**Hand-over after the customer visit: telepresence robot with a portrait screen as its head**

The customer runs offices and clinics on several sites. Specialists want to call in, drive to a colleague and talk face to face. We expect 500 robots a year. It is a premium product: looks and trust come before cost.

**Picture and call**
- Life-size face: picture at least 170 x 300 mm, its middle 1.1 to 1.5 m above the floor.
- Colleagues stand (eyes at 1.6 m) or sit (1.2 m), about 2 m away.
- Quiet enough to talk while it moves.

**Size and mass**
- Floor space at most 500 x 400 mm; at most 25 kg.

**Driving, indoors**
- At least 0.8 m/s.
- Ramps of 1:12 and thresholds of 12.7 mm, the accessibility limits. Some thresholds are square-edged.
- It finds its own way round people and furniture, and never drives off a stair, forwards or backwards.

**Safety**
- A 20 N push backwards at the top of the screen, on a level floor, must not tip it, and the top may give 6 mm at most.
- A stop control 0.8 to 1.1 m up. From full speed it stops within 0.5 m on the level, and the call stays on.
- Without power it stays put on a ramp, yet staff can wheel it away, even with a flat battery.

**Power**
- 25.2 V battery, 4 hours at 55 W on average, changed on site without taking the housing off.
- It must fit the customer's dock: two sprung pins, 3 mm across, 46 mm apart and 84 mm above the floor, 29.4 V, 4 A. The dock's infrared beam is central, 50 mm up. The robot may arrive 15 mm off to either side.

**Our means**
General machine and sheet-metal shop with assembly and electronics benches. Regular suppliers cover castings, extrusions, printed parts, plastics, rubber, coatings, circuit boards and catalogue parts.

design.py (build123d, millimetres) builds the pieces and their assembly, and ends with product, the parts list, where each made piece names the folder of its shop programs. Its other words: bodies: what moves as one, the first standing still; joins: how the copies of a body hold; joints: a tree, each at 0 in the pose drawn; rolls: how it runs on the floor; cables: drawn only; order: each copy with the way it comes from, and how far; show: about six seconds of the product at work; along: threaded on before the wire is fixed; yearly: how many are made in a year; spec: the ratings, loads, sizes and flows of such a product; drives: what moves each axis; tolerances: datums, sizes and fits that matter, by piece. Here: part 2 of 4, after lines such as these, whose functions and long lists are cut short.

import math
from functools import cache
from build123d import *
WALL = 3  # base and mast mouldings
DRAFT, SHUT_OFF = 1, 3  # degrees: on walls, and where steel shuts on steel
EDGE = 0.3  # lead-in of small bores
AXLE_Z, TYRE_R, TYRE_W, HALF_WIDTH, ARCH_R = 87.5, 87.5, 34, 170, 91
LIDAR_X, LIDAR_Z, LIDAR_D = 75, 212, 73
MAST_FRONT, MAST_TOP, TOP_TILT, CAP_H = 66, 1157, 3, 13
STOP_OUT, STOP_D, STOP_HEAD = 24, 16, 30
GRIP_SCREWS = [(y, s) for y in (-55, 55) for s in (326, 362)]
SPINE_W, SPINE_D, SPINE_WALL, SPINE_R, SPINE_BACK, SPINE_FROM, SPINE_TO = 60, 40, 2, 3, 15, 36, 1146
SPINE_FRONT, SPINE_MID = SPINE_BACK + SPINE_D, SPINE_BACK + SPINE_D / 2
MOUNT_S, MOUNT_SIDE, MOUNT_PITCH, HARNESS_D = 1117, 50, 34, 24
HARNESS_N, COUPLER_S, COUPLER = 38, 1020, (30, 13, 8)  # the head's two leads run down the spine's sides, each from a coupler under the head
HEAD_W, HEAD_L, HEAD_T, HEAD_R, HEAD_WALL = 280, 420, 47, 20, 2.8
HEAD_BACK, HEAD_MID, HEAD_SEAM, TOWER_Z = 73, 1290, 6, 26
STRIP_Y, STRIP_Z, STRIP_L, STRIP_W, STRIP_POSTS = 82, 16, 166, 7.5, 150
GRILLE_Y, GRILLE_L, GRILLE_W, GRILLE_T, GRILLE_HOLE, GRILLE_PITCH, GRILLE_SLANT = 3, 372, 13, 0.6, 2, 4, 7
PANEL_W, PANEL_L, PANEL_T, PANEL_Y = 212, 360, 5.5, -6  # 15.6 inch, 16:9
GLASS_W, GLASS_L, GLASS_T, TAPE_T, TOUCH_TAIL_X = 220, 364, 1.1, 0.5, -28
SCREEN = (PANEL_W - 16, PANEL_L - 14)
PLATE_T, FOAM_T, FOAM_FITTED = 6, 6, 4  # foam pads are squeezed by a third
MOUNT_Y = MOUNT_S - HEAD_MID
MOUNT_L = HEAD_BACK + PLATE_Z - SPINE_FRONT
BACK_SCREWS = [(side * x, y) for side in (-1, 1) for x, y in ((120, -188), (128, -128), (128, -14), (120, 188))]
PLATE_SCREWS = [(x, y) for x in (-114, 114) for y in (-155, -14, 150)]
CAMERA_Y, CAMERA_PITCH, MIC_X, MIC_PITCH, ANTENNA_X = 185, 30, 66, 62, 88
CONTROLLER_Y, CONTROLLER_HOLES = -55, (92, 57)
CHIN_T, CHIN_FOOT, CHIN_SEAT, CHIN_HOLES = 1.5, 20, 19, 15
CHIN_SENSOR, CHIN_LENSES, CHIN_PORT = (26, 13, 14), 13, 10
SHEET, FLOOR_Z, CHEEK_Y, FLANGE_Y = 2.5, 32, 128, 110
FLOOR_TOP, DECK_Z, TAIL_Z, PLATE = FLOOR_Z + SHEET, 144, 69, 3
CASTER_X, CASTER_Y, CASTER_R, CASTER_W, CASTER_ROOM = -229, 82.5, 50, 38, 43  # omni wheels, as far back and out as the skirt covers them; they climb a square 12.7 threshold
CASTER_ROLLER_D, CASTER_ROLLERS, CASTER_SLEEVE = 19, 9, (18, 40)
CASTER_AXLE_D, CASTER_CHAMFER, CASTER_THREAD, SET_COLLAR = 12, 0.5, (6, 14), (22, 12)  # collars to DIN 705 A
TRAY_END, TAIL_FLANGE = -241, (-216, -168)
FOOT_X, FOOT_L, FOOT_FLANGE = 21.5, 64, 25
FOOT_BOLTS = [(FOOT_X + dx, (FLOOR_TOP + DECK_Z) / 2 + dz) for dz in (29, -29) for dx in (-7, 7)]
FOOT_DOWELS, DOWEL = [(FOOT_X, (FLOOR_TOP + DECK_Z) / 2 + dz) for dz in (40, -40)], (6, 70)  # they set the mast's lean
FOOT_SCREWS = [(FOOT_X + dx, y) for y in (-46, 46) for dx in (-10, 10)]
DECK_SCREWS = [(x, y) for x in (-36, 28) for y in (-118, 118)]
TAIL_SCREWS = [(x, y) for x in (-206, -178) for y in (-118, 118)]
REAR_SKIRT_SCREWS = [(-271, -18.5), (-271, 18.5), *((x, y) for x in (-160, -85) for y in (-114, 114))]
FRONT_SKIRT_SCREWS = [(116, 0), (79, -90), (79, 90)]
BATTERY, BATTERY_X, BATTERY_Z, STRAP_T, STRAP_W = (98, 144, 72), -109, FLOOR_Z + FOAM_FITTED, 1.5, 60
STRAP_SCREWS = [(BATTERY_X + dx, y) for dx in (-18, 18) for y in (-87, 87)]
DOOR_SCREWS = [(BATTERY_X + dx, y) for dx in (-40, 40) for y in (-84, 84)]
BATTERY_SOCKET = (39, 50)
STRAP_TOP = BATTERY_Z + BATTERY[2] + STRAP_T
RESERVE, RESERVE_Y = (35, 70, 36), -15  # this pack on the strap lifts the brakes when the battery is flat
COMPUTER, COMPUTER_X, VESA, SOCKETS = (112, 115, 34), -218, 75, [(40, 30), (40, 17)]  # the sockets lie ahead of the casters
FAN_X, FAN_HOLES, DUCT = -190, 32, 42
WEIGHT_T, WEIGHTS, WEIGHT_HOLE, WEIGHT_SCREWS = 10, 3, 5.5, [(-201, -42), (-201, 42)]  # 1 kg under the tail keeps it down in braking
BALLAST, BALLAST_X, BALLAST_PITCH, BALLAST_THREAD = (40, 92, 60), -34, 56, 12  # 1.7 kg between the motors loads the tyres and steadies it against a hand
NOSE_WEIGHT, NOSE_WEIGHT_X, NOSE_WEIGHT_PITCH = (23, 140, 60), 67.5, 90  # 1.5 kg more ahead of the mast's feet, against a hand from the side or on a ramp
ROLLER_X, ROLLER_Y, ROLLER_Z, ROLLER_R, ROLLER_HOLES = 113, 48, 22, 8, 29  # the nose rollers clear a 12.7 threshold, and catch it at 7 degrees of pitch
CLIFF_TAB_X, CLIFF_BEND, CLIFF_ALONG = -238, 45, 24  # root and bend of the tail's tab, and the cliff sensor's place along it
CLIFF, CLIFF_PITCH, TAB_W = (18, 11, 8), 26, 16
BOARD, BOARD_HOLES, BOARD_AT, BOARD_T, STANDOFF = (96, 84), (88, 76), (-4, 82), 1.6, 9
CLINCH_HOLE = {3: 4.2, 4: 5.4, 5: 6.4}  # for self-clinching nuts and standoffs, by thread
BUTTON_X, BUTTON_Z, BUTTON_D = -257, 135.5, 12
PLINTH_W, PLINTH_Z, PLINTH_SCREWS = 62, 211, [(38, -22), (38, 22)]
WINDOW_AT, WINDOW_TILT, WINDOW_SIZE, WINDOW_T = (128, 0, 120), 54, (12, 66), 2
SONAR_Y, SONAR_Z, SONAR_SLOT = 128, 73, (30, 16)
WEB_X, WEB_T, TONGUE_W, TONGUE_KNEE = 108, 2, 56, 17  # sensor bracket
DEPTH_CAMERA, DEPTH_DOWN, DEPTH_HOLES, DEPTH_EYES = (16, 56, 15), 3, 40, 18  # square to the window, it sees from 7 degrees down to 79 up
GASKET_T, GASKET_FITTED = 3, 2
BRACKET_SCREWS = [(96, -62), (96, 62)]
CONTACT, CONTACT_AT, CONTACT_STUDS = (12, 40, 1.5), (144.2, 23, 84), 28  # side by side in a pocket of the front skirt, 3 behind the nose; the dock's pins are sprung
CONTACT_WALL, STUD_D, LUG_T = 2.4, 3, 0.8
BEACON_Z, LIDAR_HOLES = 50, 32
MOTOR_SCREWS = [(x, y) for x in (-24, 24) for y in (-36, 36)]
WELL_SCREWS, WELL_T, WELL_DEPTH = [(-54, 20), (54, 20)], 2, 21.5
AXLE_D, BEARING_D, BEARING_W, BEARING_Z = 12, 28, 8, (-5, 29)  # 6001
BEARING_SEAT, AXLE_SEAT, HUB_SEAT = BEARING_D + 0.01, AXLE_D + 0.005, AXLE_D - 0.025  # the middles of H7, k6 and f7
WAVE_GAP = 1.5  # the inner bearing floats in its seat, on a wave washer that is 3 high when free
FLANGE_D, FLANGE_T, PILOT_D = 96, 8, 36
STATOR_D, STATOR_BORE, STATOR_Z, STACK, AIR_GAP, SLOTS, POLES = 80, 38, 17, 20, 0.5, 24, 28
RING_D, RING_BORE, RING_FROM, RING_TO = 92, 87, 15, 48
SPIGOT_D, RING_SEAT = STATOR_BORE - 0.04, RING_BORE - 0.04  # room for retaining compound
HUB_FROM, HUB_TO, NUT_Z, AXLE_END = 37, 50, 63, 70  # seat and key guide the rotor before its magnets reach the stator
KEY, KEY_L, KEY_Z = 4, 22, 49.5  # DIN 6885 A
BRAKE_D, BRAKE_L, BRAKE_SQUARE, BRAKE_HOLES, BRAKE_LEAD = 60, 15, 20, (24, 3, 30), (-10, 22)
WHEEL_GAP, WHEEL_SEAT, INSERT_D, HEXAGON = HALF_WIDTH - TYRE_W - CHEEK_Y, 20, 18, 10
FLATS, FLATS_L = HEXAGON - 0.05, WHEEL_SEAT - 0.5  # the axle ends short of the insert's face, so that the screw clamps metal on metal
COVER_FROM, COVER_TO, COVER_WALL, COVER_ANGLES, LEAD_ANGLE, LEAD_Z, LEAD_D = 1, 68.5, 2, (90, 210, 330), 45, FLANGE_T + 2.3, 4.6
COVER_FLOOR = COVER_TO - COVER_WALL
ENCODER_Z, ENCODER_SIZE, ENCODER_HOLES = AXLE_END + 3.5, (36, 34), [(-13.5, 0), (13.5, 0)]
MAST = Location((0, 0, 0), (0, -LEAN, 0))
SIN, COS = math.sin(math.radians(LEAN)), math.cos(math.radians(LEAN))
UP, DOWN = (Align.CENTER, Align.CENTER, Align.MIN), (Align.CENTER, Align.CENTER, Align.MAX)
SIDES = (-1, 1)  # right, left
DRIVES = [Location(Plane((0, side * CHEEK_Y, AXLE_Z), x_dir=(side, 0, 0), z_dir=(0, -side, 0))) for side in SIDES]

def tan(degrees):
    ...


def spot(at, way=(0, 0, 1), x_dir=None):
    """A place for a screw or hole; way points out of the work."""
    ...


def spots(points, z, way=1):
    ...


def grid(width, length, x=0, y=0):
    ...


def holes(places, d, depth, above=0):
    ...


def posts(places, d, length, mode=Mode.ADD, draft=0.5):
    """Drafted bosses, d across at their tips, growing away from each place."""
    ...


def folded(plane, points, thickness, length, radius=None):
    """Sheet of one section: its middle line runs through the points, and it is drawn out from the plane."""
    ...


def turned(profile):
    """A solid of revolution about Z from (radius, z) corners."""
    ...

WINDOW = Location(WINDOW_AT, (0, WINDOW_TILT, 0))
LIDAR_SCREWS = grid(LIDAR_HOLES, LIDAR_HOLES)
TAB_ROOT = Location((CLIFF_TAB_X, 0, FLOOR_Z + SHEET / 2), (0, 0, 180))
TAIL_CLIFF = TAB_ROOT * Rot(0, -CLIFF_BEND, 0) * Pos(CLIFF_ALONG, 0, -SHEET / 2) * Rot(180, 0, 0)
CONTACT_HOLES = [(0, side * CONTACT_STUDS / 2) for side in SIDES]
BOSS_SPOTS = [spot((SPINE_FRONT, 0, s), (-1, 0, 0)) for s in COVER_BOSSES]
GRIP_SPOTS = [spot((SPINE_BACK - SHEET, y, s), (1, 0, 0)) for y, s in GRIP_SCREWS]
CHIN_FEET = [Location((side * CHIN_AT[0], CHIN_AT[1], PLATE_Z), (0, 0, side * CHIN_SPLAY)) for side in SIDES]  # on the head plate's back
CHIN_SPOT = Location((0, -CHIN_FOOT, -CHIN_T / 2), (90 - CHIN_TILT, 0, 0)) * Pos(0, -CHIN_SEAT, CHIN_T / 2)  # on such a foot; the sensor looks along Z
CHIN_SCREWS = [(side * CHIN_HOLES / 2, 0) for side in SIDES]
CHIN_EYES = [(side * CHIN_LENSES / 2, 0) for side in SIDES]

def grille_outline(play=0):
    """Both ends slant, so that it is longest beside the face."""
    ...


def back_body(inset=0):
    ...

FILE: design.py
def make_head_back():
    with BuildPart() as back:
        add(back_body())
        add(back_body(HEAD_WALL), mode=Mode.SUBTRACT)
        posts(spots(BACK_SCREWS, TOWER_Z), 10, TOWER_Z - 1, draft=DRAFT)
        with BuildSketch(Plane.XY.offset(HEAD_SEAM - 0.5)):  # stiffening ribs
            with GridLocations(120, 0, 2, 1):
                Rectangle(1.4, HEAD_L - 12)
            with Locations([(0, y) for y in (-110, 20, 130)]):
                Rectangle(HEAD_W - 12, 1.4)
        extrude(amount=HEAD_WALL - HEAD_SEAM, taper=-DRAFT)
        with BuildSketch(Plane.XY.offset(1)):  # collar that closes the gap to the mast
            with Locations((0, MOUNT_Y)):
                RectangleRounded(MOUNT_SIDE + 6.5, MOUNT_SIDE + 6.5, 3)
        extrude(amount=MAST_FRONT - HEAD_BACK - 0.5, taper=DRAFT)
        with BuildSketch(Plane.XY.offset(HEAD_WALL)):
            with Locations((0, MOUNT_Y)):
                RectangleRounded(MOUNT_SIDE + 1, MOUNT_SIDE + 1, 0.5)
        extrude(amount=-10, taper=-DRAFT, mode=Mode.SUBTRACT)
        posts(spots(BACK_SCREWS, TOWER_Z - 2), 6.4, TOWER_Z, Mode.SUBTRACT, DRAFT)
        holes(spots(BACK_SCREWS, TOWER_Z), 3.8, 2)
    return back.part


STRIP_FLANGE, STRIP_STAND = 1.5, 4.5
STRIP_SCREWS = [(side * STRIP_POSTS / 2, 0) for side in SIDES]


def make_light_strip():
    """Z = 0 is the head's outer face."""
    with BuildPart() as strip:
        with BuildSketch(Plane.XY.offset(-HEAD_WALL)):
            SlotOverall(STRIP_L + 5, STRIP_W + 5)
        extrude(amount=-STRIP_FLANGE, taper=2)
        with BuildSketch(Plane.XY.offset(-HEAD_WALL)):
            SlotOverall(STRIP_L, STRIP_W)
        extrude(amount=HEAD_WALL, taper=2)
        with BuildSketch(Plane.XY.offset(-HEAD_WALL - STRIP_FLANGE)):  # cored out over the LEDs
            SlotOverall(STRIP_POSTS - 7, STRIP_W - 3)
        extrude(amount=HEAD_WALL, taper=2, mode=Mode.SUBTRACT)
        posts(spots(STRIP_SCREWS, -HEAD_WALL - STRIP_FLANGE - STRIP_STAND, -1), 4.6, STRIP_STAND + 0.5, draft=DRAFT)
        holes(spots(STRIP_SCREWS, -HEAD_WALL - STRIP_FLANGE - STRIP_STAND, -1), 1.75, 5.6)
    return strip.part


def grille_holes():
    count = int(GRILLE_L // GRILLE_PITCH) - 2
    return [((k - (count + row - 1) / 2) * GRILLE_PITCH, row * 3.5) for row in (-1, 0, 1) for k in range(count + row)]


def make_speaker_grille():
    with BuildPart() as grille:
        with BuildSketch():
            add(grille_outline())
            with Locations(grille_holes()):
                Circle(GRILLE_HOLE / 2, mode=Mode.SUBTRACT)
        extrude(amount=GRILLE_T)
    return grille.part


# ---- Chassis

CASTER_AXLE = Location((CASTER_X, 0, CASTER_R), (-90, 0, 0))  # Z points to the left
CASTER_SPOTS = [spot((CASTER_X, side * (CHEEK_Y + SHEET), CASTER_R), (0, side, 0)) for side in SIDES]
CASTER_FRONT = CASTER_X + CASTER_R + 1  # of the wheels' slots
BALLAST_SCREWS = [(BALLAST_X, side * BALLAST_PITCH / 2) for side in SIDES]
BALLAST_HOLES = spots([(0, y) for _, y in BALLAST_SCREWS], 0, -1)
NOSE_WEIGHT_SCREWS = [(NOSE_WEIGHT_X, side * NOSE_WEIGHT_PITCH / 2) for side in SIDES]
NOSE_WEIGHT_HOLES = spots([(0, y) for _, y in NOSE_WEIGHT_SCREWS], 0, -1)
COMPUTER_SCREWS = grid(VESA, VESA, COMPUTER_X)  # VESA 75
FAN_SCREWS = grid(FAN_HOLES, FAN_HOLES, FAN_X)
CLIFF_SPOTS = [TAIL_CLIFF * Pos(side * CLIFF_PITCH / 2, 0, 0) for side in SIDES]
ROLLER_SCREWS = [(ROLLER_X, side * ROLLER_Y + end * ROLLER_HOLES / 2) for side in SIDES for end in SIDES]
BOARD_SCREWS = [p for side in SIDES for p in grid(*BOARD_HOLES, BOARD_AT[0], side * BOARD_AT[1])]
MOTOR_SPOTS = [d * p for d in DRIVES for p in spots(MOTOR_SCREWS, -SHEET, -1)]
WELL_SPOTS = [d * p for d in DRIVES for p in spots(WELL_SCREWS, -SHEET - WELL_T, -1)]

# Self-clinching nuts by thread, each on the face away from its screw's head
TRAY_NUTS = {4: spots(REAR_SKIRT_SCREWS + FRONT_SKIRT_SCREWS + DOOR_SCREWS, FLOOR_TOP) + spots(STRAP_SCREWS + BRACKET_SCREWS, FLOOR_Z, -1)
             + spots(DECK_SCREWS, DECK_Z - SHEET, -1) + spots(TAIL_SCREWS, TAIL_Z - SHEET, -1),
             3: spots(FAN_SCREWS, FLOOR_Z, -1) + spots(ROLLER_SCREWS, FLOOR_TOP) + [d * p for d in DRIVES for p in spots(WELL_SCREWS, 0)]
             + [p * Pos(0, 0, -SHEET) * Rot(0, 180, 0) for p in CLIFF_SPOTS]}


def tray_section(top, start, end, flange=True):
    wall, floor, lip = CHEEK_Y + SHEET / 2, FLOOR_Z + SHEET / 2, top - SHEET / 2
    half = [(FLANGE_Y, lip)] * flange + [(wall, lip), (wall, floor)]
    return folded(Plane.YZ.offset(start), [(-y, z) for y, z in half] + half[::-1], SHEET, end - start)


def caster_slots():
    with BuildSketch() as slots:
        with Locations([(CASTER_FRONT, side * CASTER_Y) for side in SIDES]):
            RectangleRounded(3 * CASTER_R, CASTER_ROOM, 6, align=(Align.MAX, Align.CENTER))
    return slots.sketch


def make_chassis_tray():
    with BuildPart() as tray:
        add(tray_section(DECK_Z, TRAY_END, 62, flange=False))
        with BuildSketch(Plane.XZ):
            Polygon((TRAY_END, 20), (62, 20), (62, 116), (46, 132), (-56, 132), (-160, 60), (TRAY_END, 60), align=None)
        extrude(amount=HALF_WIDTH, both=True, mode=Mode.INTERSECT)
        for flanges in (tray_section(DECK_Z, -56, 46), tray_section(TAIL_Z, *TAIL_FLANGE)):
            add(split(flanges, Plane.XY.offset(CASTER_R), mode=Mode.PRIVATE))
        with BuildSketch(Plane.XY.offset(FLOOR_Z)):  # tongues at nose and tail
            for x, length, width in ((81, 46, 208), (101, 44, 138), (-250, 58, 52)):
                with Locations((x, 0)):
                    RectangleRounded(length, width, 2)
        extrude(amount=SHEET)
        with Locations(TAB_ROOT * Pos(-6, 0, 0)):  # the tail's tab is cut free of its tongue
            Box(60, TAB_W + 6, SHEET, align=(Align.MIN, Align.CENTER, Align.CENTER), mode=Mode.SUBTRACT)
        tip = Vector(CLIFF_ALONG + CLIFF_PITCH / 2 + 6, 0).rotate(Axis.Z, CLIFF_BEND)
        add(TAB_ROOT * folded(Plane.XZ.offset(-TAB_W / 2), [(-18, 0), (0, 0), (tip.X, tip.Y)], SHEET, TAB_W))
        with BuildSketch(Plane.XY.offset(FLOOR_Z)):
            add(caster_slots())
            with Locations((FAN_X, 0)), PolarLocations(14.5, 4):  # the fan's grille, under its blades
                SlotOverall(20, 8, rotation=90)
            with Locations((BATTERY_X, 0)):  # the pack goes in from below
                RectangleRounded(BATTERY[0] + 4, BATTERY[1] + 4, 5)
        extrude(amount=SHEET, mode=Mode.SUBTRACT)
        for thread, places in TRAY_NUTS.items():
            holes(places, CLINCH_HOLE[thread], SHEET)
        holes(spots(FOOT_SCREWS + BALLAST_SCREWS + NOSE_WEIGHT_SCREWS, FLOOR_TOP), 6, SHEET)
        holes(CASTER_SPOTS, CASTER_THREAD[0] + 0.4, SHEET)
        holes(MOTOR_SPOTS, 4.5, SHEET)
        holes(DRIVES, PILOT_D + 0.4, SHEET)
    return tray.part


def make_caster_plate():
    """It ties the cheeks over the casters' axle, and carries the computer and the trim weights."""
    inner, outer = CASTER_Y - CASTER_ROOM / 2, CASTER_Y + CASTER_ROOM / 2
    half = [(-162, CHEEK_Y - 2), (TAIL_FLANGE[0], CHEEK_Y - 2), (TAIL_FLANGE[0], outer), (CASTER_FRONT, outer), (CASTER_FRONT, inner), (TAIL_FLANGE[0], inner), (-266, 46)]
    with BuildPart() as plate:
        with BuildSketch() as outline:
            Polygon(*half, *((x, -y) for x, y in half[::-1]), align=None)
            fillet(outline.vertices(), 5)
            with Locations((FAN_X, 0)):
                RectangleRounded(DUCT, DUCT, 3, mode=Mode.SUBTRACT)
        extrude(amount=PLATE)
        holes(spots(WEIGHT_SCREWS, PLATE), CLINCH_HOLE[5], PLATE)
        holes(spots(TAIL_SCREWS + COMPUTER_SCREWS, PLATE), 4.8, PLATE)
    return plate.part


def make_caster_axle():
    thread, depth = CASTER_THREAD
    ends = [spot((0, 0, side * CHEEK_Y), (0, 0, side)) for side in SIDES]
    with BuildPart() as axle:
        Cylinder(CASTER_AXLE_D / 2, 2 * CHEEK_Y)
        chamfer(axle.edges().filter_by(GeomType.CIRCLE), CASTER_CHAMFER)
        holes(ends, thread, depth)
        holes(ends, thread - 1, depth + 3)
    return axle.part


def make_ballast():
    with BuildPart() as ballast:
        Box(*BALLAST, align=UP)
        holes(BALLAST_HOLES, 5, BALLAST_THREAD)
        holes(BALLAST_HOLES, 4.2, BALLAST_THREAD + 3)
    return ballast.part


def make_nose_weight():
    with BuildPart() as weight:
        Box(*NOSE_WEIGHT, align=UP)
        holes(NOSE_WEIGHT_HOLES, 5, BALLAST_THREAD)
        holes(NOSE_WEIGHT_HOLES, 4.2, BALLAST_THREAD + 3)
    return weight.part


def make_trim_weight():
    """The stack hangs under the caster plate, and its window is the duct from the computer down to the fan."""
    half = [(FAN_X + 28, 58), (FAN_X - 19, 58), (FAN_X - 31, 40)]
    with BuildPart() as weight:
        with BuildSketch() as outline:
            Polygon(*half, *((x, -y) for x, y in half[::-1]), align=None)
            fillet(outline.vertices(), 3)
            with Locations((FAN_X, 0)):
                RectangleRounded(DUCT, DUCT, 3, mode=Mode.SUBTRACT)
        extrude(amount=WEIGHT_T)
        holes(spots(WEIGHT_SCREWS, WEIGHT_T), WEIGHT_HOLE, WEIGHT_T)
        holes(spots([p for p in COMPUTER_SCREWS if p[0] > COMPUTER_X], WEIGHT_T), 11, WEIGHT_T)  # clear of the screws' heads
    return weight.part


def make_duct_seal():
    """Between the caster plate and the computer's outlet."""
    with BuildPart() as seal:
        with BuildSketch():
            RectangleRounded(DUCT + 14, DUCT + 14, 3)
            RectangleRounded(DUCT, DUCT, 3, mode=Mode.SUBTRACT)
        extrude(amount=FOAM_T)
    return seal.part


def spine_x(n, z):
    """Where the mast's plane n lies at height z."""
    return (n - z * SIN) / COS


def make_electronics_deck():
    back, front = spine_x(SPINE_BACK, DECK_Z + PLATE) - 1, spine_x(SPINE_FRONT, DECK_Z) + 1
    with BuildPart() as deck:
        with BuildSketch():
            RectangleRounded(112, 2 * CHEEK_Y, 6)
            with Locations(((back + front) / 2, 0)):
                RectangleRounded(front - back, SPINE_W + 2, 1.5, mode=Mode.SUBTRACT)
        extrude(amount=PLATE)
        holes(spots(DECK_SCREWS, PLATE), 4.8, PLATE)
        holes(spots(FOOT_SCREWS, PLATE), 6, PLATE)
        holes(spots(BOARD_SCREWS, PLATE), CLINCH_HOLE[3], PLATE)
    return deck.part


FOOT_Z, FOOT_H = (FLOOR_TOP + DECK_Z) / 2, DECK_Z - FLOOR_TOP
FEET = [Location((FOOT_X, 0, FOOT_Z), (0, 0, 90 - side * 90)) for side in SIDES]


def make_mast_foot():
    web, flange, edge = SPINE_W / 2 + SHEET / 2, (FOOT_H - SHEET) / 2, SPINE_W / 2 + FOOT_FLANGE
    with BuildPart() as foot:
        add(folded(Plane.YZ.offset(-FOOT_L / 2), [(edge, flange), (web, flange), (web, -flange), (edge, -flange)], SHEET, FOOT_L))
        holes(spots([(x - FOOT_X, y) for x, y in FOOT_SCREWS if y > 0], FOOT_H / 2), CLINCH_HOLE[5], FOOT_H)
        holes([spot((x - FOOT_X, SPINE_W / 2 + SHEET, z - FOOT_Z), (0, 1, 0)) for x, z in FOOT_BOLTS], 6.6, SHEET)
        holes([spot((x - FOOT_X, SPINE_W / 2 + SHEET, z - FOOT_Z), (0, 1, 0)) for x, z in FOOT_DOWELS], DOWEL[0] + 0.1, SHEET)
    return foot.part


BOLT_SPOTS, DOWEL_SPOTS = ([spot((x, -SPINE_W / 2, z), (0, -1, 0)) for x, z in points] for points in (FOOT_BOLTS, FOOT_DOWELS))
SLEEVE_D, SLEEVE_WALL, SLEEVE_L = 10, 1.5, SPINE_W - SPINE_WALL - 0.2  # each drops through its hole in the right wall and stands on the left one
MOUNT_SCREWS = grid(MOUNT_PITCH, MOUNT_PITCH)
MOUNT_SPOTS = [spot((SPINE_FRONT - SPINE_WALL, y, MOUNT_S + s), (-1, 0, 0)) for y, s in MOUNT_SCREWS]
COVER_SPOTS = [p * Pos(0, 0, SPINE_WALL) for p in BOSS_SPOTS]
NOSE_T = 2
NOSE_SPOTS = [spot((SPINE_FRONT + NOSE_T, side * 14, 181), (1, 0, 0)) for side in SIDES]
GRIP_PLATE_S = sum(s for _, s in GRIP_SCREWS) / len(GRIP_SCREWS)
GRIP_PLATE_SPOTS = [spot((SPINE_BACK - SHEET, 0, GRIP_PLATE_S + side * 16), (-1, 0, 0)) for side in SIDES]
GRIP_NUTS = [p * Pos(0, 0, SHEET) for p in GRIP_SPOTS]
RIVET_NUT, RIVET_NUT_SPOTS = (6, 8), [p * Pos(0, 0, -NOSE_T) for p in NOSE_SPOTS] + [p * Pos(0, 0, -SHEET) for p in GRIP_PLATE_SPOTS]
RIVET_FOLD = SPINE_WALL + 1.5  # where the nut's thread starts
HARNESS_SPOTS = [spot((SPINE_MID, side * SPINE_W / 2, MOUNT_S), (0, side, 0)) for side in SIDES]


def spine_holes():
    """Plain holes from outside: places, diameter, depth."""
    front, rear = Pos(0, 0, -SPINE_WALL) * Rot(0, 180, 0), Pos(0, 0, SPINE_D - SPINE_WALL)
    bolts, dowels = ([MAST.inverse() * p for p in places] for places in (BOLT_SPOTS, DOWEL_SPOTS))
    return [(bolts, 6.6, SPINE_W), (bolts, SLEEVE_D + 0.2, SPINE_WALL), (dowels, DOWEL[0], SPINE_W),
            ([p * front for p in MOUNT_SPOTS + COVER_SPOTS], 5.5, SPINE_WALL), (RIVET_NUT_SPOTS, RIVET_NUT[0], SPINE_WALL),
            ([p * rear for p in MOUNT_SPOTS + COVER_SPOTS], 10.5, SPINE_WALL),  # for the screws and the driver
            ([*HARNESS_SPOTS, spot((SPINE_FRONT, 0, MOUNT_S), (1, 0, 0))], HARNESS_D, SPINE_WALL)]


def make_mast_spine():
    with BuildPart() as spine:
        with BuildSketch(Plane.XY.offset(SPINE_FROM)), Locations((SPINE_MID, 0)):
            RectangleRounded(SPINE_D, SPINE_W, SPINE_R)
            RectangleRounded(SPINE_D - 2 * SPINE_WALL, SPINE_W - 2 * SPINE_WALL, SPINE_R - SPINE_WALL, mode=Mode.SUBTRACT)
        extrude(amount=SPINE_TO - SPINE_FROM)
        for places, d, depth in spine_holes():
            holes(places, d, depth)
    return spine.part


def make_crush_sleeve():
    with BuildPart() as sleeve:
        Cylinder(SLEEVE_D / 2, SLEEVE_L)
        Cylinder(SLEEVE_D / 2 - SLEEVE_WALL, SLEEVE_L, mode=Mode.SUBTRACT)
    return sleeve.part


def make_grip_plate():
    with BuildPart() as plate:
        with BuildSketch(Plane.YZ.offset(SPINE_BACK - SHEET)), Locations((0, GRIP_PLATE_S)):
            RectangleRounded(126, 52, 6)
        extrude(amount=SHEET)
        holes(GRIP_NUTS, CLINCH_HOLE[3], SHEET)
        holes(GRIP_PLATE_SPOTS, 4.8, SHEET)
    return plate.part


def make_nose_bracket():
    n, top = SPINE_FRONT + NOSE_T / 2, PLINTH_Z - WALL - NOSE_T / 2
    with BuildPart() as bracket:
        add(folded(Plane.XZ.offset(-27), [(spine_x(n, 178), 178), (spine_x(n, top), top), (45, top)], NOSE_T, 54))
        holes([MAST * p for p in NOSE_SPOTS], 4.8, NOSE_T)
        holes(spots(PLINTH_SCREWS, PLINTH_Z - WALL), CLINCH_HOLE[3], NOSE_T)
    return bracket.part


def make_battery_strap():
    top, foot = STRAP_TOP - STRAP_T / 2, FLOOR_TOP + STRAP_T / 2
    x, y = ((size + STRAP_T) / 2 + 1 for size in BATTERY[:2])
    half = [(y + 22, foot), (y, foot), (y, top)]
    with BuildPart() as strap:
        add(folded(Plane.YZ.offset(BATTERY_X - STRAP_W / 2), [(-a, b) for a, b in half] + half[::-1], STRAP_T, STRAP_W))
        add(folded(Plane.XZ.offset(-20), [(BATTERY_X - x, top - 16), (BATTERY_X - x, top), (BATTERY_X + x, top), (BATTERY_X + x, top - 16)], STRAP_T, 40))
        holes(spots(STRAP_SCREWS, FLOOR_TOP + STRAP_T), 5.2, STRAP_T)
    return strap.part


def make_battery_door():
    with BuildPart() as door:
        with BuildSketch() as outline, Locations((BATTERY_X, 0)):
            Rectangle(BATTERY[0] + 16, BATTERY[1] + 44)
            with GridLocations(0, BATTERY[1] + 44, 1, 2):  # clear of the strap's nuts
                Rectangle(STRAP_W - 8, 28, mode=Mode.SUBTRACT)
            fillet(outline.vertices(), 4)
        extrude(amount=SHEET)
        holes(spots(DOOR_SCREWS, SHEET), 4.8, SHEET)
    return door.part


def make_battery_pad():
    """Two of them on the door press the pack up into its strap."""
    with BuildPart() as pad:
        with BuildSketch():
            RectangleRounded(20, BATTERY[1] - 14, 3)
        extrude(amount=FOAM_T)
    return pad.part


def web_spots(points, x, way):
    return [spot((x, y, z), (way, 0, 0)) for y, z in points]


SONAR_SCREWS = [(side * SONAR_Y, SONAR_Z + dz) for side in SIDES for dz in (-11, 11)]
BEACON_SCREWS = [(side * 7, BEACON_Z) for side in SIDES]
DEPTH_SCREWS = [(0, side * DEPTH_HOLES / 2) for side in SIDES]
DEPTH_SPOT = WINDOW * Pos(DEPTH_DOWN, 0, -WINDOW_T - GASKET_FITTED - DEPTH_CAMERA[2])  # the camera looks along Z
DEPTH_LENSES = [(0, side * DEPTH_EYES / 2) for side in SIDES]


def make_sensor_bracket():
    x, foot = WEB_X - WEB_T / 2, FLOOR_TOP + WEB_T / 2
    knee, top = ((DEPTH_SPOT * Pos(down, 0, -WEB_T / 2)).position for down in (TONGUE_KNEE, -DEPTH_CAMERA[0] / 2))
    root = knee.Z - (knee.X - x) / tan(WINDOW_TILT)
    with BuildPart() as bracket:
        add(folded(Plane.XZ.offset(-72), [(88, foot), (x, foot), (x, 60)], WEB_T, 144))
        with BuildSketch(Plane.YZ.offset(WEB_X - WEB_T)):
            with Locations((0, SONAR_Z + 3)):
                RectangleRounded(2 * SONAR_Y + 14, 42, 4)
            with Locations((0, root - 5)):  # the camera's tongue is cut free of the web
                Rectangle(TONGUE_W + 6, 40, align=UP[1:], mode=Mode.SUBTRACT)
        extrude(amount=WEB_T)
        add(folded(Plane.XZ.offset(-TONGUE_W / 2), [(x, root - 12), (x, root), (knee.X, knee.Z), (top.X, top.Z)], WEB_T, TONGUE_W))
        holes(spots(BRACKET_SCREWS, FLOOR_TOP + WEB_T), 4.8, WEB_T)
        holes([DEPTH_SPOT * p for p in spots(DEPTH_SCREWS, 0)] + web_spots(SONAR_SCREWS + BEACON_SCREWS, WEB_X, 1), 3.4, WEB_T)
    return bracket.part


def make_camera_gasket():
    """Black foam between the depth camera and its pane: emitter and lens each have a window of their own."""
    with BuildPart() as gasket:
        with BuildSketch():
            RectangleRounded(DEPTH_CAMERA[0] + 2, 2 * DEPTH_EYES + 6, 3)
            with Locations(DEPTH_LENSES):
                RectangleRounded(10, 12, 3, mode=Mode.SUBTRACT)
        extrude(amount=GASKET_T)
    return gasket.part


def make_charging_contact():
    """Its two studs are pressed in flush with its face; the outer one takes the lead."""
    with BuildPart() as contact:
        with BuildSketch():
            RectangleRounded(*CONTACT[:2], 2)
        extrude(amount=CONTACT[2])
        holes(spots(CONTACT_HOLES, CONTACT[2]), STUD_D, CONTACT[2])
    return contact.part


# ---- Head frame

CONTROLLER_SCREWS = grid(*CONTROLLER_HOLES, 0, CONTROLLER_Y)
MOUNT_ON_PLATE = [(x, MOUNT_Y + y) for x, y in MOUNT_SCREWS]
PAD_Y = (-143, 149)
CHIN_NUTS = [foot * p for foot in CHIN_FEET for p in spots(CHIN_SCREWS, PLATE_T)]


def make_head_plate():
    with BuildPart() as plate:
        with BuildSketch() as outline:
            half = [(30, MOUNT_Y - 26), (60, -163), (121, -163), (121, -146), (80, -128), (80, -40), (121, -23), (121, 160)]  # waisted beside the speakers
            Polygon(*half, *((-x, y) for x, y in half[::-1]), align=None)
            fillet(outline.vertices(), 5)
            with Locations((0, 71)):
                RectangleRounded(204, 134, 12, mode=Mode.SUBTRACT)
        extrude(amount=PLATE_T)
        holes(spots(PLATE_SCREWS, PLATE_T), 4, PLATE_T)
        holes(spots(MOUNT_ON_PLATE, PLATE_T), 5.5, PLATE_T)
        holes(spots(CONTROLLER_SCREWS + [tuple(p.position) for p in CHIN_NUTS], PLATE_T), CLINCH_HOLE[3], PLATE_T)
    return plate.part


def make_cliff_bracket():
    """Z = 0 lies on the head plate."""
    width, tip = CHIN_SENSOR[0], (CHIN_SPOT * Pos(0, -CHIN_SENSOR[1] / 2, -CHIN_T / 2)).position
    with BuildPart() as bracket:
        add(folded(Plane.YZ.offset(-width / 2), [(6, -CHIN_T / 2), (-CHIN_FOOT, -CHIN_T / 2), (tip.Y, tip.Z)], CHIN_T, width))
        holes(spots(CHIN_SCREWS, 0) + [CHIN_SPOT * p for p in spots(CHIN_SCREWS, 0)], 3.4, CHIN_T)
    return bracket.part


def make_panel_pad():
    with BuildPart() as pad:
        with BuildSketch():
            RectangleRounded(180, 14, 2)
        extrude(amount=FOAM_T)
    return pad.part


MOUNT_SLOT, MOUNT_THREAD, MOUNT_BORE, MOUNT_PILOT = (18, 20), 14, 20, HARNESS_D - 0.2

def make_head_mount():
    """Z = 0 lies on the spine."""
    ends = spots(MOUNT_SCREWS, MOUNT_L) + spots(MOUNT_SCREWS, 0, -1)
    with BuildPart() as mount:
        Box(MOUNT_SIDE, MOUNT_SIDE, MOUNT_L, align=UP)
        Cylinder(MOUNT_PILOT / 2, SPINE_WALL, align=DOWN)  # the head rests on this pilot while its screws go in
        chamfer(mount.edges().group_by(Axis.Z)[0], EDGE)
        holes([spot((0, 0, MOUNT_L))], MOUNT_BORE, MOUNT_L + SPINE_WALL)
        with Locations((0, MOUNT_SIDE / 2, MOUNT_L)):  # the harness leaves here
            Box(MOUNT_SLOT[0], MOUNT_SIDE, MOUNT_SLOT[1], align=DOWN, mode=Mode.SUBTRACT)
        holes(ends, 5, MOUNT_THREAD)
        holes(ends, 4.2, MOUNT_THREAD + 3)
    return mount.part


# ---- Drive

COVER_SCREW_Z = 4.5


def radial(angle, radius, z):
    c, s = math.cos(math.radians(angle)), math.sin(math.radians(angle))
    return spot((radius * c, radius * s, z), (c, s, 0))


RIM_SPOTS, RIM_THREAD = [radial(a, FLANGE_D / 2, COVER_SCREW_Z) for a in COVER_ANGLES], 7.5


def carrier_profile():
    """Outside and inside, as (radius, z) from the outer end to the inner one."""
    start, end, seat = BEARING_Z[0], STATOR_Z + STACK, BEARING_SEAT / 2
    outside = [(PILOT_D / 2 - 0.5, start), (PILOT_D / 2, start + 0.5), (PILOT_D / 2, 0), (FLANGE_D / 2 - 0.5, 0), (FLANGE_D / 2, 0.5), (FLANGE_D / 2, FLANGE_T - 0.5), (FLANGE_D / 2 - 0.5, FLANGE_T),
               (23, FLANGE_T), (23, STATOR_Z), (SPIGOT_D / 2, STATOR_Z), (SPIGOT_D / 2, end - 0.5), (SPIGOT_D / 2 - 0.5, end)]
    inside = [(seat + 0.5, start), (seat, start + 0.5), (seat, start + BEARING_W), (12, start + BEARING_W), (12, BEARING_Z[1] - WAVE_GAP), (seat, BEARING_Z[1] - WAVE_GAP), (seat, end - 0.5), (seat + 0.5, end)]
    return outside, inside


def make_stator_carrier():
    outside, inside = carrier_profile()
    with BuildPart() as carrier:
        add(turned(outside + inside[::-1]))
        holes(spots(MOTOR_SCREWS, FLANGE_T), 4, FLANGE_T)
        holes(RIM_SPOTS, 3, RIM_THREAD)
        holes(RIM_SPOTS, 2.5, RIM_THREAD + 2.5)
    return carrier.part


AXLE_START, AXLE_THREAD, COLLAR_D, END_THREAD, MAGNET = -WHEEL_GAP - FLATS_L, 10, 16, 13, (6, 2.5)
KEYWAY, POCKET = 2.5, (MAGNET[0] + 0.1, MAGNET[1] - 0.5)


def axle_profile():
    r, seat, hub, collar, neck = AXLE_D / 2, AXLE_SEAT / 2, HUB_SEAT / 2, COLLAR_D / 2, NUT_Z - 0.5
    return [(r - 1.2, AXLE_START), (r, AXLE_START + 1.2), (r, -WHEEL_GAP), (collar, -WHEEL_GAP), (collar, BEARING_Z[0]), (seat, BEARING_Z[0]), (seat, HUB_FROM - 0.5), (hub, HUB_FROM), (hub, neck - 0.5), (hub - 0.5, neck),
            (4.3, neck), (4.3, neck + 1.5), (AXLE_THREAD / 2, neck + 1.5), (AXLE_THREAD / 2, AXLE_END - 0.7), (AXLE_THREAD / 2 - 0.7, AXLE_END)]


def make_axle():
    with BuildPart() as axle:
        add(turned([(0, AXLE_START), *axle_profile(), (0, AXLE_END)]))
        with BuildSketch(Plane.XY.offset(AXLE_START)):
            Circle(COLLAR_D / 2)
            RegularPolygon(FLATS / 2, 6, major_radius=False, mode=Mode.SUBTRACT)
        extrude(amount=FLATS_L, mode=Mode.SUBTRACT)
        with BuildSketch(Plane.YZ.offset(AXLE_D / 2 - KEYWAY)), Locations((0, KEY_Z)):
            SlotOverall(KEY_L, KEY, rotation=90)
        extrude(amount=KEY, mode=Mode.SUBTRACT)
        holes([spot((0, 0, AXLE_START), (0, 0, -1))], 5, END_THREAD)
        holes([spot((0, 0, AXLE_START), (0, 0, -1))], 4.2, END_THREAD + 3)
        holes([spot((0, 0, AXLE_END))], *POCKET)
    return axle.part


HUB_BORE, HUB_KEYWAY, HUB_VENTS = AXLE_D, AXLE_D / 2 + 1.8, (29, 6, 14)


def hub_profile():
    return [(8.6, HUB_FROM), (8.6, HUB_FROM + 1), (12, HUB_FROM + 1), (12, RING_TO - 4), (RING_SEAT / 2 - 0.5, RING_TO - 4), (RING_SEAT / 2, RING_TO - 3.5), (RING_SEAT / 2, RING_TO), (RING_D / 2 - 1, RING_TO), (RING_D / 2 - 1, HUB_TO)]


def make_rotor_hub():
    bore = HUB_BORE / 2
    with BuildPart() as hub:
        add(turned([*hub_profile(), (bore, HUB_TO), (bore, HUB_FROM + EDGE), (bore + EDGE, HUB_FROM)]))
        with Locations((0, 0, HUB_FROM)):
            Box(HUB_KEYWAY, KEY, HUB_TO - HUB_FROM, align=(Align.MIN, Align.CENTER, Align.MIN), mode=Mode.SUBTRACT)
        holes([p * Pos(0, 0, HUB_TO) for p in PolarLocations(*HUB_VENTS[:2]).locations], HUB_VENTS[2], 6)
    return hub.part


SPACER_L, SPACER_BORE = BEARING_Z[1] - BEARING_Z[0] - BEARING_W, AXLE_D + 0.3


def make_bearing_spacer():
    with BuildPart() as spacer:
        Cylinder(COLLAR_D / 2, SPACER_L, align=UP)
        Cylinder(SPACER_BORE / 2, SPACER_L, align=UP, mode=Mode.SUBTRACT)
        chamfer(spacer.edges().filter_by(GeomType.CIRCLE).group_by(SortBy.RADIUS)[0], EDGE)
    return spacer.part


def cover_radius(z):
    return FLANGE_D / 2 + 2.2 - (z - COVER_FROM) * tan(0.55)


COVER_SCREWS = [radial(a, cover_radius(COVER_SCREW_Z), COVER_SCREW_Z) for a in COVER_ANGLES]
BRAKE_SCREWS = [tuple(p.position)[:2] for p in PolarLocations(*BRAKE_HOLES).locations]


def lead_notch(grow=0, length=8):
    """Open to the rim, so that the cover goes on over the stator's lead and holds it down on the flange, clear of the rotor."""
    with BuildPart() as tool:
        with BuildSketch(Plane.YZ.rotated((0, 0, LEAD_ANGLE)).offset(FLANGE_D / 2 - 3)) as section:
            top, r = LEAD_Z + LEAD_D / 2 + grow, LEAD_D / 2 + grow
            foot = r + top * tan(SHUT_OFF)
            Polygon((-foot, 0), (foot, 0), (r, top), (-r, top), align=None)
            fillet(section.vertices().group_by(Axis.Y)[-1], 1.5)
        extrude(amount=length)
    return tool.part


def make_motor_cover(drilled=True):
    floor, seat = COVER_FLOOR, FLANGE_D / 2 + 0.05
    with BuildPart() as cover:
        add(turned([(seat + 0.4, COVER_FROM), (cover_radius(COVER_FROM), COVER_FROM), (cover_radius(COVER_TO), COVER_TO), (10.5, COVER_TO), (10.5, floor), (seat - 1.1, floor), (seat - 0.4, FLANGE_T), (seat + 0.3, FLANGE_T)]))
        for angle in COVER_ANGLES:  # a pad under each screw centres it on the flange
            with BuildSketch(Plane.XZ.rotated((0, 0, angle - 5))):
                Polygon((seat + 0.1, COVER_FROM), (seat + 1, COVER_FROM), (seat + 1, FLANGE_T), (seat, FLANGE_T), align=None)
            revolve(axis=Axis.Z, revolution_arc=10)
        fillet(cover.faces().sort_by(Axis.Z)[-1].outer_wire().edges(), 3)
        posts(spots(ENCODER_HOLES, ENCODER_Z), 5, ENCODER_Z - COVER_TO, draft=DRAFT)
        holes(spots(ENCODER_HOLES, ENCODER_Z), 1.75, ENCODER_Z - floor)
        with BuildSketch(Plane.XY.offset(floor)), PolarLocations(38.5, 12):  # vents
            SlotOverall(11, 5)
        extrude(amount=COVER_WALL, mode=Mode.SUBTRACT)
        with BuildSketch(Plane.XY.offset(floor)):  # a ring that centres the brake
            Circle(BRAKE_D / 2 + 1.6)
            Circle(BRAKE_D / 2 + 0.1, mode=Mode.SUBTRACT)
        extrude(amount=-2, taper=3)
        holes(spots(BRAKE_SCREWS, COVER_TO), 3.4, COVER_WALL)
        holes(spots([BRAKE_LEAD], COVER_TO), 8, COVER_WALL)
        add(lead_notch(), mode=Mode.SUBTRACT)
        if drilled:
            holes(COVER_SCREWS, 3.4, 2.5, 0.5)
    return cover.part


# ---- Circuit boards, bare

LED_BOARD = (160, 12)
POWER_PLUGS = {"battery": (-41, 24), "motors": (-41, 9), "computer": (-41, -8), "fan": (-41, -21), "dock": (39, 25), "power button": (-28, -5),
               "link": (-22, 3), "stop button": (-28, -34), "head": (-12, -34), "left brake": (41, 6), "right brake": (41, -8), "release button": (39.5, -27), "reserve": (-41, -30)}
SENSOR_PLUGS = ("right sonar", "right cliff", "dock receiver", "left cliff", "left sonar", "tail cliff")  # side entry, along the front edge
DRIVE_PLUGS = {"motors": (-42, 0), "right motor": (-41, -18), "left motor": (-41, 18), "link": (0, -37), "right encoder": (16, 36), "left encoder": (30, 36),
               "lidar": (16, 26), "usb": (30, 17), **{name: (41.5, 9.6 * (k - 2.5)) for k, name in enumerate(SENSOR_PLUGS)}}
ENCODER_PLUG, LED_PLUG = (0, 13.5), (-64, 2.4)


def bare_board(size, screws, d):
    with BuildPart() as board:
        with BuildSketch():
            RectangleRounded(*size, 2)
            with Locations(screws):
                Circle(d / 2, mode=Mode.SUBTRACT)
        extrude(amount=BOARD_T)
    return board.part


def make_power_board():
    return bare_board(BOARD, grid(*BOARD_HOLES), 3.2)


def make_drive_board():
    return bare_board(BOARD, grid(*BOARD_HOLES), 3.2)


def make_encoder_board():
    return bare_board(ENCODER_SIZE, ENCODER_HOLES, 2.7)


def make_led_board():
    return bare_board(LED_BOARD, STRIP_SCREWS, 2.7)


# ---- Bought parts


def drive_socket(top, across, depth):
    with BuildSketch(Plane.XY.offset(top)) as socket:
        RegularPolygon(across / 2, 6, major_radius=False)
    return Solid.extrude(socket.sketch.face(), (0, 0, -depth))


@cache
def make_screw(kind, d, length):
    """ISO 7380 button, ISO 4762 cap, ISO 10642 countersunk, or a pan-head screw for plastics."""
    r, tip = d / 2, d * 0.12
    head = {"button": [(r, 0), (0.95 * d, 0), (0.95 * d, 0.08 * d), (0.86 * d, 0.22 * d), (0.66 * d, 0.42 * d), (0.39 * d, 0.55 * d)],
            "cap": [(r, 0), (0.83 * d, 0), (0.83 * d, 0.9 * d), (0.75 * d, d)],
            "countersunk": [(r, -0.62 * d), (1.12 * d, 0)],
            "tapping": [(r, 0), (0.95 * d, 0), (0.95 * d, 0.48 * d), (0.62 * d, 0.83 * d)]}[kind]
    point = [(0.1 * d, -length), (r, 0.8 * d - length)] if kind == "tapping" else [(r - tip, -length), (r, tip - length)]
    with BuildPart() as screw:
        add(turned([(0, -length), *point, *head, (0, head[-1][1])]))
        add(drive_socket(head[-1][1], 0.62 * d, 0.4 * d), mode=Mode.SUBTRACT)
    return screw.part


@cache
def make_ring(bore, outside, height, z=0, edge=0):
    """Washer, insert, standoff or a bearing's ring."""
    with BuildPart() as ring:
        add(turned([(bore / 2, z), (outside / 2, z), (outside / 2, z + height), (bore / 2, z + height)]))
        if edge:
            chamfer(ring.edges().filter_by(GeomType.CIRCLE), edge)
    return ring.part


@cache
def make_nut(d, across, height, collar=0):
    with BuildPart() as nut:
        with BuildSketch():
            RegularPolygon(across / 2, 6, major_radius=False)
        extrude(amount=height)
        if collar:
            Cylinder(0.45 * across, height + collar, align=UP)
        holes([spot((0, 0, height + collar))], d, height + collar)
    return nut.part


@cache
def make_clinch_nut(d):
    shank, (r, height) = CLINCH_HOLE[d] / 2, {3: (3.15, 1.5), 4: (3.95, 2), 5: (4.35, 2)}[d]
    return turned([(d / 2, -0.9), (shank, -0.9), (shank, 0), (r, 0), (r, height), (d / 2, height)])


CLIP_H, LEAD_H = 10, 2


@cache
def make_cable_clip():
    """It holds a cable that runs along X."""
    with BuildPart() as clip:
        add(rounded_box((12, 12, 1.5), 2))
        with BuildSketch(Plane.YZ):
            Rectangle(3, CLIP_H, align=UP[1:])
            with Locations((0, CLIP_H)):
                Circle(3.7)
                Circle(2.5, mode=Mode.SUBTRACT)
        extrude(amount=2.5, both=True)
    return clip.part


@cache
def make_flat_clip():
    """It grips a 2 mm lead that runs along X, close to the floor."""
    with BuildPart() as clip:
        add(rounded_box((12, 10, 1), 2))
        with BuildSketch(Plane.YZ):
            RectangleRounded(4, 3.8, 1, align=UP[1:])
            with Locations((0, LEAD_H)):
                Circle(1, mode=Mode.SUBTRACT)
        extrude(amount=4, both=True)
    return clip.part


@cache
def make_stud():
    """Z = 0 is its flush head."""
    return turned([(0, 0), (1.5, 0), (1.5, 11.64), (1.14, 12), (0, 12)])


def make_ring_terminal():
    with BuildPart() as terminal:
        with BuildSketch():
            Circle(3)
            Rectangle(3, 8, align=UP[1:])
            Circle(1.6, mode=Mode.SUBTRACT)
        extrude(amount=LUG_T)
        with Locations((0, 10, 2)):  # the crimped barrel
            Cylinder(2, 8, rotation=(90, 0, 0))
    return terminal.part


def make_coupler():
    with BuildPart() as coupler:
        add(rounded_box(COUPLER, 2))
        with GridLocations(COUPLER[0], 0, 2, 1), Locations((0, 0, COUPLER[2] / 2)):  # USB-C sockets
            Box(2, 8.4, 2.6, mode=Mode.SUBTRACT)
    return coupler.part


def make_inline_plug():
    """Plug and socket, latched together."""
    with BuildPart() as plug:
        add(rounded_box(COUPLER, 1))
        with Locations((0, 0, COUPLER[2])):
            Box(12, 4, 2, align=UP)
    return plug.part


def make_dowel():
    with BuildPart() as dowel:
        Cylinder(DOWEL[0] / 2, DOWEL[1], align=UP)
        chamfer(dowel.edges().filter_by(GeomType.CIRCLE), 0.6)
    return dowel.part


def make_wave_washer():
    """Three waves, drawn 0.1 into the shoulder and the ring that they press on."""
    thickness, swing = 0.3, (WAVE_GAP - 0.1) / 2
    rims = [Edge.make_spline([Vector(r, 0, WAVE_GAP / 2 - thickness / 2 + swing * math.cos(math.radians(3 * a))).rotate(Axis.Z, a) for a in range(0, 360, 10)], periodic=True, parameters=list(range(37)))
            for r in (11, BEARING_D / 2 - 0.4)]
    return Solid.extrude(Face.make_surface_from_curves(*rims), (0, 0, thickness))


BRAKE_DISC = (44, 3, -BRAKE_L + 2.1)  # diameter, thickness and place; Z = 0 is the brake's back


def make_brake():
    """Magnet body, sprung armature and end plate."""
    d, thickness, z = BRAKE_DISC
    with BuildPart() as brake:
        add(make_ring(28, BRAKE_D, BRAKE_L, -BRAKE_L, 0.5))
        add(make_ring(20, d + 2, thickness + 0.2, z - 0.1), mode=Mode.SUBTRACT)
        holes(spots(BRAKE_SCREWS, 0), 3, 6)
    return brake.part


def brake_square(play=0):
    with BuildSketch() as square:
        RectangleRounded(BRAKE_SQUARE + play, BRAKE_SQUARE + play, 3)
    return square.sketch


def make_brake_disc():
    d, thickness, z = BRAKE_DISC
    with BuildPart() as disc:
        with BuildSketch(Plane.XY.offset(z)):
            Circle(d / 2)
            add(brake_square(0.1), mode=Mode.SUBTRACT)
        extrude(amount=thickness)
    return disc.part


def make_brake_hub():
    length = NUT_Z - HUB_TO
    with BuildPart() as hub:
        extrude(brake_square(), amount=length)
        holes([spot((0, 0, length))], HUB_BORE, length)
        chamfer(hub.faces().sort_by(Axis.Z)[-1].outer_wire().edges(), 0.8)
        Box(HUB_KEYWAY, KEY, length, align=(Align.MIN, Align.CENTER, Align.MIN), mode=Mode.SUBTRACT)
    return hub.part


def make_rivet_nut():
    """As set: its wall has folded out behind the spine's."""
    r, length = RIVET_NUT[0] / 2, RIVET_NUT[1]
    return turned([(r - 0.5, 0), (r, 0), (r, -SPINE_WALL), (r + 0.8, -SPINE_WALL), (r + 0.8, -SPINE_WALL - 1), (r, -RIVET_FOLD), (r, -length), (2, -length), (2, -RIVET_FOLD), (r - 0.5, -RIVET_FOLD + 0.5)])


def make_key():
    with BuildPart() as key:
        with BuildSketch(Plane.YZ.offset(AXLE_D / 2 - KEYWAY)), Locations((0, KEY_Z)):
            SlotOverall(KEY_L, KEY, rotation=90)
        extrude(amount=KEY)
    return key.part


def make_magnet():
    with BuildPart() as magnet:
        Cylinder(MAGNET[0] / 2, MAGNET[1], align=UP)
    return magnet.part


YOKE_R, TOOTH_W, SHOE = 25, 4.4, 2


def make_stator():
    with BuildPart() as stack:
        with BuildSketch(Plane.XY.offset(STATOR_Z)):
            Circle(STATOR_D / 2)
            Circle(STATOR_D / 2 - SHOE, mode=Mode.SUBTRACT)
            with PolarLocations(STATOR_D / 2, SLOTS, 180 / SLOTS):
                Rectangle(8, 2, mode=Mode.SUBTRACT)
            with PolarLocations((YOKE_R + STATOR_D / 2 - SHOE) / 2, SLOTS):
                Rectangle(STATOR_D / 2 - SHOE - YOKE_R + 1, TOOTH_W)
            Circle(YOKE_R)
            Circle(STATOR_BORE / 2, mode=Mode.SUBTRACT)
        extrude(amount=STACK)
        chamfer(stack.edges().filter_by(GeomType.CIRCLE).group_by(SortBy.RADIUS)[0], 0.3)
    return stack.part


def make_stator_winding():
    inner, outer, overhang = YOKE_R + 1, STATOR_D / 2 - SHOE - 0.8, 4.5
    with BuildPart() as coil:
        for x, width in ((inner, 6.4), (outer, 9)):
            with BuildSketch(Plane.YZ.offset(x)), Locations((0, STATOR_Z + STACK / 2)):
                RectangleRounded(width, STACK + 2 * overhang, 3)
        loft()
        with Locations((inner, 0, STATOR_Z + STACK / 2)):
            Box(STATOR_D, TOOTH_W, STACK, mode=Mode.SUBTRACT)
    with BuildPart() as winding:
        with PolarLocations(0, SLOTS):
            add(coil.part)
        add(make_ring(2 * inner + 2, 2 * inner + 8, 2, STATOR_Z - overhang - 0.5))  # the coils' connections
    return winding.part


def make_rotor():
    with BuildPart() as rotor:
        with BuildSketch(Plane.XY.offset(STATOR_Z)):
            Circle(RING_D / 2 - 1)
            Circle(STATOR_D / 2 + AIR_GAP, mode=Mode.SUBTRACT)
            with PolarLocations(STATOR_D / 2 + AIR_GAP, POLES):
                Rectangle(RING_BORE - STATOR_D - 2 * AIR_GAP + 1, 1.2, mode=Mode.SUBTRACT)
        extrude(amount=STACK)
        add(make_ring(RING_BORE, RING_D, RING_TO - RING_FROM, RING_FROM, 0.3))
    return rotor.part


CASTERS = [CASTER_AXLE * Pos(0, 0, side * CASTER_Y) for side in SIDES]
SET_COLLARS = [p * Pos(0, 0, side * (CASTER_SLEEVE[1] + SET_COLLAR[1]) / 2) for p in CASTERS for side in SIDES]
SET_SCREW_L = 6
SET_SCREW = radial(-90, CASTER_AXLE_D / 2 + SET_SCREW_L, 0)


@cache
def make_caster_wheel():
    """Two staggered rows of barrel rollers, which let it slide sideways; they are drawn fast on their pins."""
    pins, half, row = CASTER_R - CASTER_ROLLER_D / 2, 9.5, (CASTER_W - CASTER_ROLLER_D) / 2
    end = math.sqrt(CASTER_R ** 2 - half ** 2) - pins
    with BuildPart() as roller:
        with BuildSketch():
            with BuildLine():
                Polyline((end, -half), (2, -half), (2, -half - 1.5), (0, -half - 1.5), (0, half + 1.5), (2, half + 1.5), (2, half), (end, half))
                ThreePointArc((end, half), (CASTER_ROLLER_D / 2, 0), (end, -half))
            make_face()
        revolve(axis=Axis.Y)
    with BuildPart() as star:
        Cylinder(pins + 5, 8)
        with PolarLocations(pins + 1, CASTER_ROLLERS):
            Box(CASTER_ROLLER_D + 3, 2 * half + 0.6, 8, mode=Mode.SUBTRACT)
        with PolarLocations(pins, CASTER_ROLLERS):
            add(roller.part)
    with BuildPart() as wheel:
        Cylinder(pins - CASTER_ROLLER_D / 2 - 3, CASTER_W - 6)
        with Locations([Location((0, 0, side * row), (0, 0, 90 * side)) for side in SIDES]):
            add(star.part)
        Cylinder(CASTER_SLEEVE[0] / 2 + 0.05, CASTER_W, mode=Mode.SUBTRACT)
    return wheel.part


@cache
def make_set_collar():
    with BuildPart() as collar:
        add(make_ring(CASTER_AXLE_D + 0.04, *SET_COLLAR, -SET_COLLAR[1] / 2, 0.5))
        holes([SET_SCREW], 6, SET_SCREW_L + 2)
    return collar.part


@cache
def make_set_screw():
    with BuildPart() as screw:
        add(turned([(0, -SET_SCREW_L), (2.4, -SET_SCREW_L), (3, 0.6 - SET_SCREW_L), (3, 0), (0, 0)]))
        add(drive_socket(0, 3, 2.3), mode=Mode.SUBTRACT)
    return screw.part


ROLLERS = [Pos(ROLLER_X, side * ROLLER_Y, ROLLER_Z) for side in SIDES]


def make_roller_bracket():
    top = FLOOR_Z - ROLLER_Z
    with BuildPart() as bracket:
        add(rounded_box((20, ROLLER_HOLES + 10, 1.5), 3, top - 1.5))
        with BuildSketch(Plane.XZ) as cheek:
            Polygon((-9, top), (-4, -4), (4, -4), (9, top), align=None)
            fillet(cheek.vertices().group_by(Axis.Y)[0], 3)
        extrude(amount=8.7, both=True)
        with Locations((0, 0, top - 1.5)):
            Box(20, 14.4, 20, align=DOWN, mode=Mode.SUBTRACT)
        Cylinder(2, 18, rotation=(90, 0, 0))
        holes(spots([(0, end * ROLLER_HOLES / 2) for end in SIDES], top), 3.4, 1.5)
    return bracket.part


def rounded_box(size, radius, z=0):
    with BuildPart() as box:
        with BuildSketch(Plane.XY.offset(z)):
            RectangleRounded(size[0], size[1], radius)
        extrude(amount=size[2])
    return box.part


def make_battery():
    with BuildPart() as pack:
        Box(*BATTERY, align=UP)
        fillet(pack.edges(), 5)
        with Locations((*BATTERY_SOCKET, BATTERY[2])):  # XT30
            Box(5.2, 10.2, 4, align=UP)
    return pack.part


def make_reserve_pack():
    return rounded_box(RESERVE, 3)


def make_pull_loop():
    half = [(62, -0.5), (42, -0.5), (34, -3)]
    return folded(Plane.YZ.offset(-7), [(-y, z) for y, z in half] + half[::-1], 1, 14, 4)


def make_computer():
    feet = spots(grid(VESA, VESA), 0, -1)
    with BuildPart() as computer:
        add(rounded_box(COMPUTER, 10, 4))
        posts(feet, 10, 4)
        holes(feet, 4, 7)
        with Locations([(x, side * COMPUTER[1] / 2, z) for side in SIDES for x, z in SOCKETS]):
            Box(12, 8, 7, mode=Mode.SUBTRACT)
        with Locations((0, 0, COMPUTER[2] + 4)), GridLocations(7, 0, 10, 1):  # air inlet
            Box(3, 70, 3, mode=Mode.SUBTRACT)
        with Locations((FAN_X - COMPUTER_X, 0, 4)), GridLocations(6, 0, 7, 1):  # and outlet
            Box(4, DUCT - 4, 3, mode=Mode.SUBTRACT)
    return computer.part


def make_fan():
    with BuildPart() as fan:
        add(rounded_box((40, 40, 10), 3))
        holes([spot((0, 0, 10))], 38, 10)
        Cylinder(10, 9.5, align=UP)
        with PolarLocations(0, 2, 0, 180):
            Box(39, 2, 1.5, align=UP)
        with PolarLocations(13.8, 7), Locations((0, 0, 5.8)):
            Box(8.6, 9, 0.8, rotation=(35, 0, 0))
        holes(spots(grid(FAN_HOLES, FAN_HOLES), 10), 3.4, 10)
    return fan.part


def make_cliff_sensor():
    with BuildPart() as sensor:
        with BuildSketch():
            SlotOverall(CLIFF_PITCH + 7.5, 7.5)
        extrude(amount=1.5)
        Box(*CLIFF, align=UP)
        holes(spots([(side * CLIFF_PITCH / 2, 0) for side in SIDES], 1.5), 3.4, 1.5)
        holes(spots([(0, side * 2) for side in SIDES], CLIFF[2]), 3, 1)
    return sensor.part


def make_front_cliff_sensor():
    with BuildPart() as sensor:
        add(rounded_box(CHIN_SENSOR, 3))
        holes(spots(CHIN_EYES, CHIN_SENSOR[2]), 6, 0.5)  # emitter and lens
        holes(spots(CHIN_SCREWS, 0, -1), 3, 5.5)
    return sensor.part


def make_sonar():
    with BuildPart() as sonar:
        add(rounded_box((32, 14, 6), 3))
        posts(spots([(side * 6.5, 0) for side in SIDES], 13), 10, 7)
        holes(spots([(side * 11, 0) for side in SIDES], 0, -1), 3, 5)
    return sonar.part


def make_dock_receiver():
    with BuildPart() as receiver:
        add(rounded_box((12, 22, 12), 2))
        Cylinder(4, 26, align=UP)
        holes(spots([(0, y) for y, _ in BEACON_SCREWS], 0, -1), 3, 5)
    return receiver.part


def make_depth_camera():
    with BuildPart() as camera:
        add(rounded_box(DEPTH_CAMERA, 3))
        holes(spots(DEPTH_LENSES, DEPTH_CAMERA[2]), 6, 0.5)  # lens and emitter
        holes(spots(DEPTH_SCREWS, 0, -1), 3, 5)
    return camera.part


LIDAR_AIM, LIDAR_BASE, LIDAR_TOP = -22, 6, 26


def make_lidar_base():
    r = LIDAR_D / 2
    with BuildPart() as base:
        add(turned([(0, -6), (6, -6), (6, 0), (r, 0), (r, 3), (r - 0.7, 3.5), (r - 0.7, LIDAR_BASE), (10, LIDAR_BASE), (10, 14), (0, 14)]))
        holes(spots(LIDAR_SCREWS, 0, -1), 3, 4.5)
    return base.part


def make_lidar_head():
    r, eye = LIDAR_D / 2 - 1.2, 14.5
    with BuildPart() as window:
        with BuildSketch(Plane.YZ.offset(10)), Locations((0, eye)):
            SlotOverall(46, 10.5)
        extrude(amount=40)
        Cylinder(r - 6, LIDAR_TOP, align=UP, mode=Mode.SUBTRACT)
    with BuildPart() as head:
        with Locations((0, 0, LIDAR_BASE + 0.3)):
            Cone(r, r - 3, LIDAR_TOP - LIDAR_BASE - 0.3, align=UP)
        fillet(head.edges().group_by(Axis.Z)[-1], 4)
        add(window.part, mode=Mode.SUBTRACT)
        holes(web_spots([(-13, eye), (13, eye)], r, 1), 8, 13)  # laser and camera
        Cylinder(10.1, 14.1, align=UP, mode=Mode.SUBTRACT)
    return head.part


def make_power_button():
    r = BUTTON_D / 2
    return turned([(0, -21), (r - 1.5, -21), (r - 1.5, -16), (r, -16), (r, 0), (r + 1.5, 0), (r + 1.5, 0.6), (r - 0.5, 1.5), (r - 1.5, 1.5), (r - 1.5, 0.8), (0, 0.8)])


def make_stop_button():
    r, head = STOP_D / 2, STOP_HEAD / 2
    return turned([(0, -22), (r - 1.5, -22), (r - 1.5, -16), (r, -16), (r, 0), (r + 2.5, 0), (r + 2.5, 3), (6, 3), (6, 8), (head, 8), (head, 12), (head - 3, 15), (6, 17), (0, 17)])


def make_grommet():
    r = HARNESS_D / 2
    return turned([(r - 3, 2), (r + 2, 2), (r + 2, 0), (r, 0), (r, -SPINE_WALL), (r + 1, -SPINE_WALL), (r, -SPINE_WALL - 2), (r - 3, -SPINE_WALL - 2)])


def make_panel():
    return rounded_box((PANEL_W, PANEL_L, PANEL_T), 1)


def make_touch_glass():
    return rounded_box((GLASS_W, GLASS_L, GLASS_T), 2)


def make_glass_tape():
    with BuildPart() as tape:
        with BuildSketch():
            Rectangle(GLASS_W - 2, PANEL_L)
            Rectangle(SCREEN[0] + 2, SCREEN[1] + 2, mode=Mode.SUBTRACT)
        extrude(amount=TAPE_T)
    return tape.part


def make_call_camera():
    with BuildPart() as camera:
        add(rounded_box((CAMERA_PITCH + 8, 10, 1.6), 1, -1.6))
        Cylinder(4, 7, align=UP)
        holes([spot((0, 0, 7))], 4, 0.6)
        holes(spots([(side * CAMERA_PITCH / 2, 0) for side in SIDES], 0), 2.5, 1.6)
    return camera.part
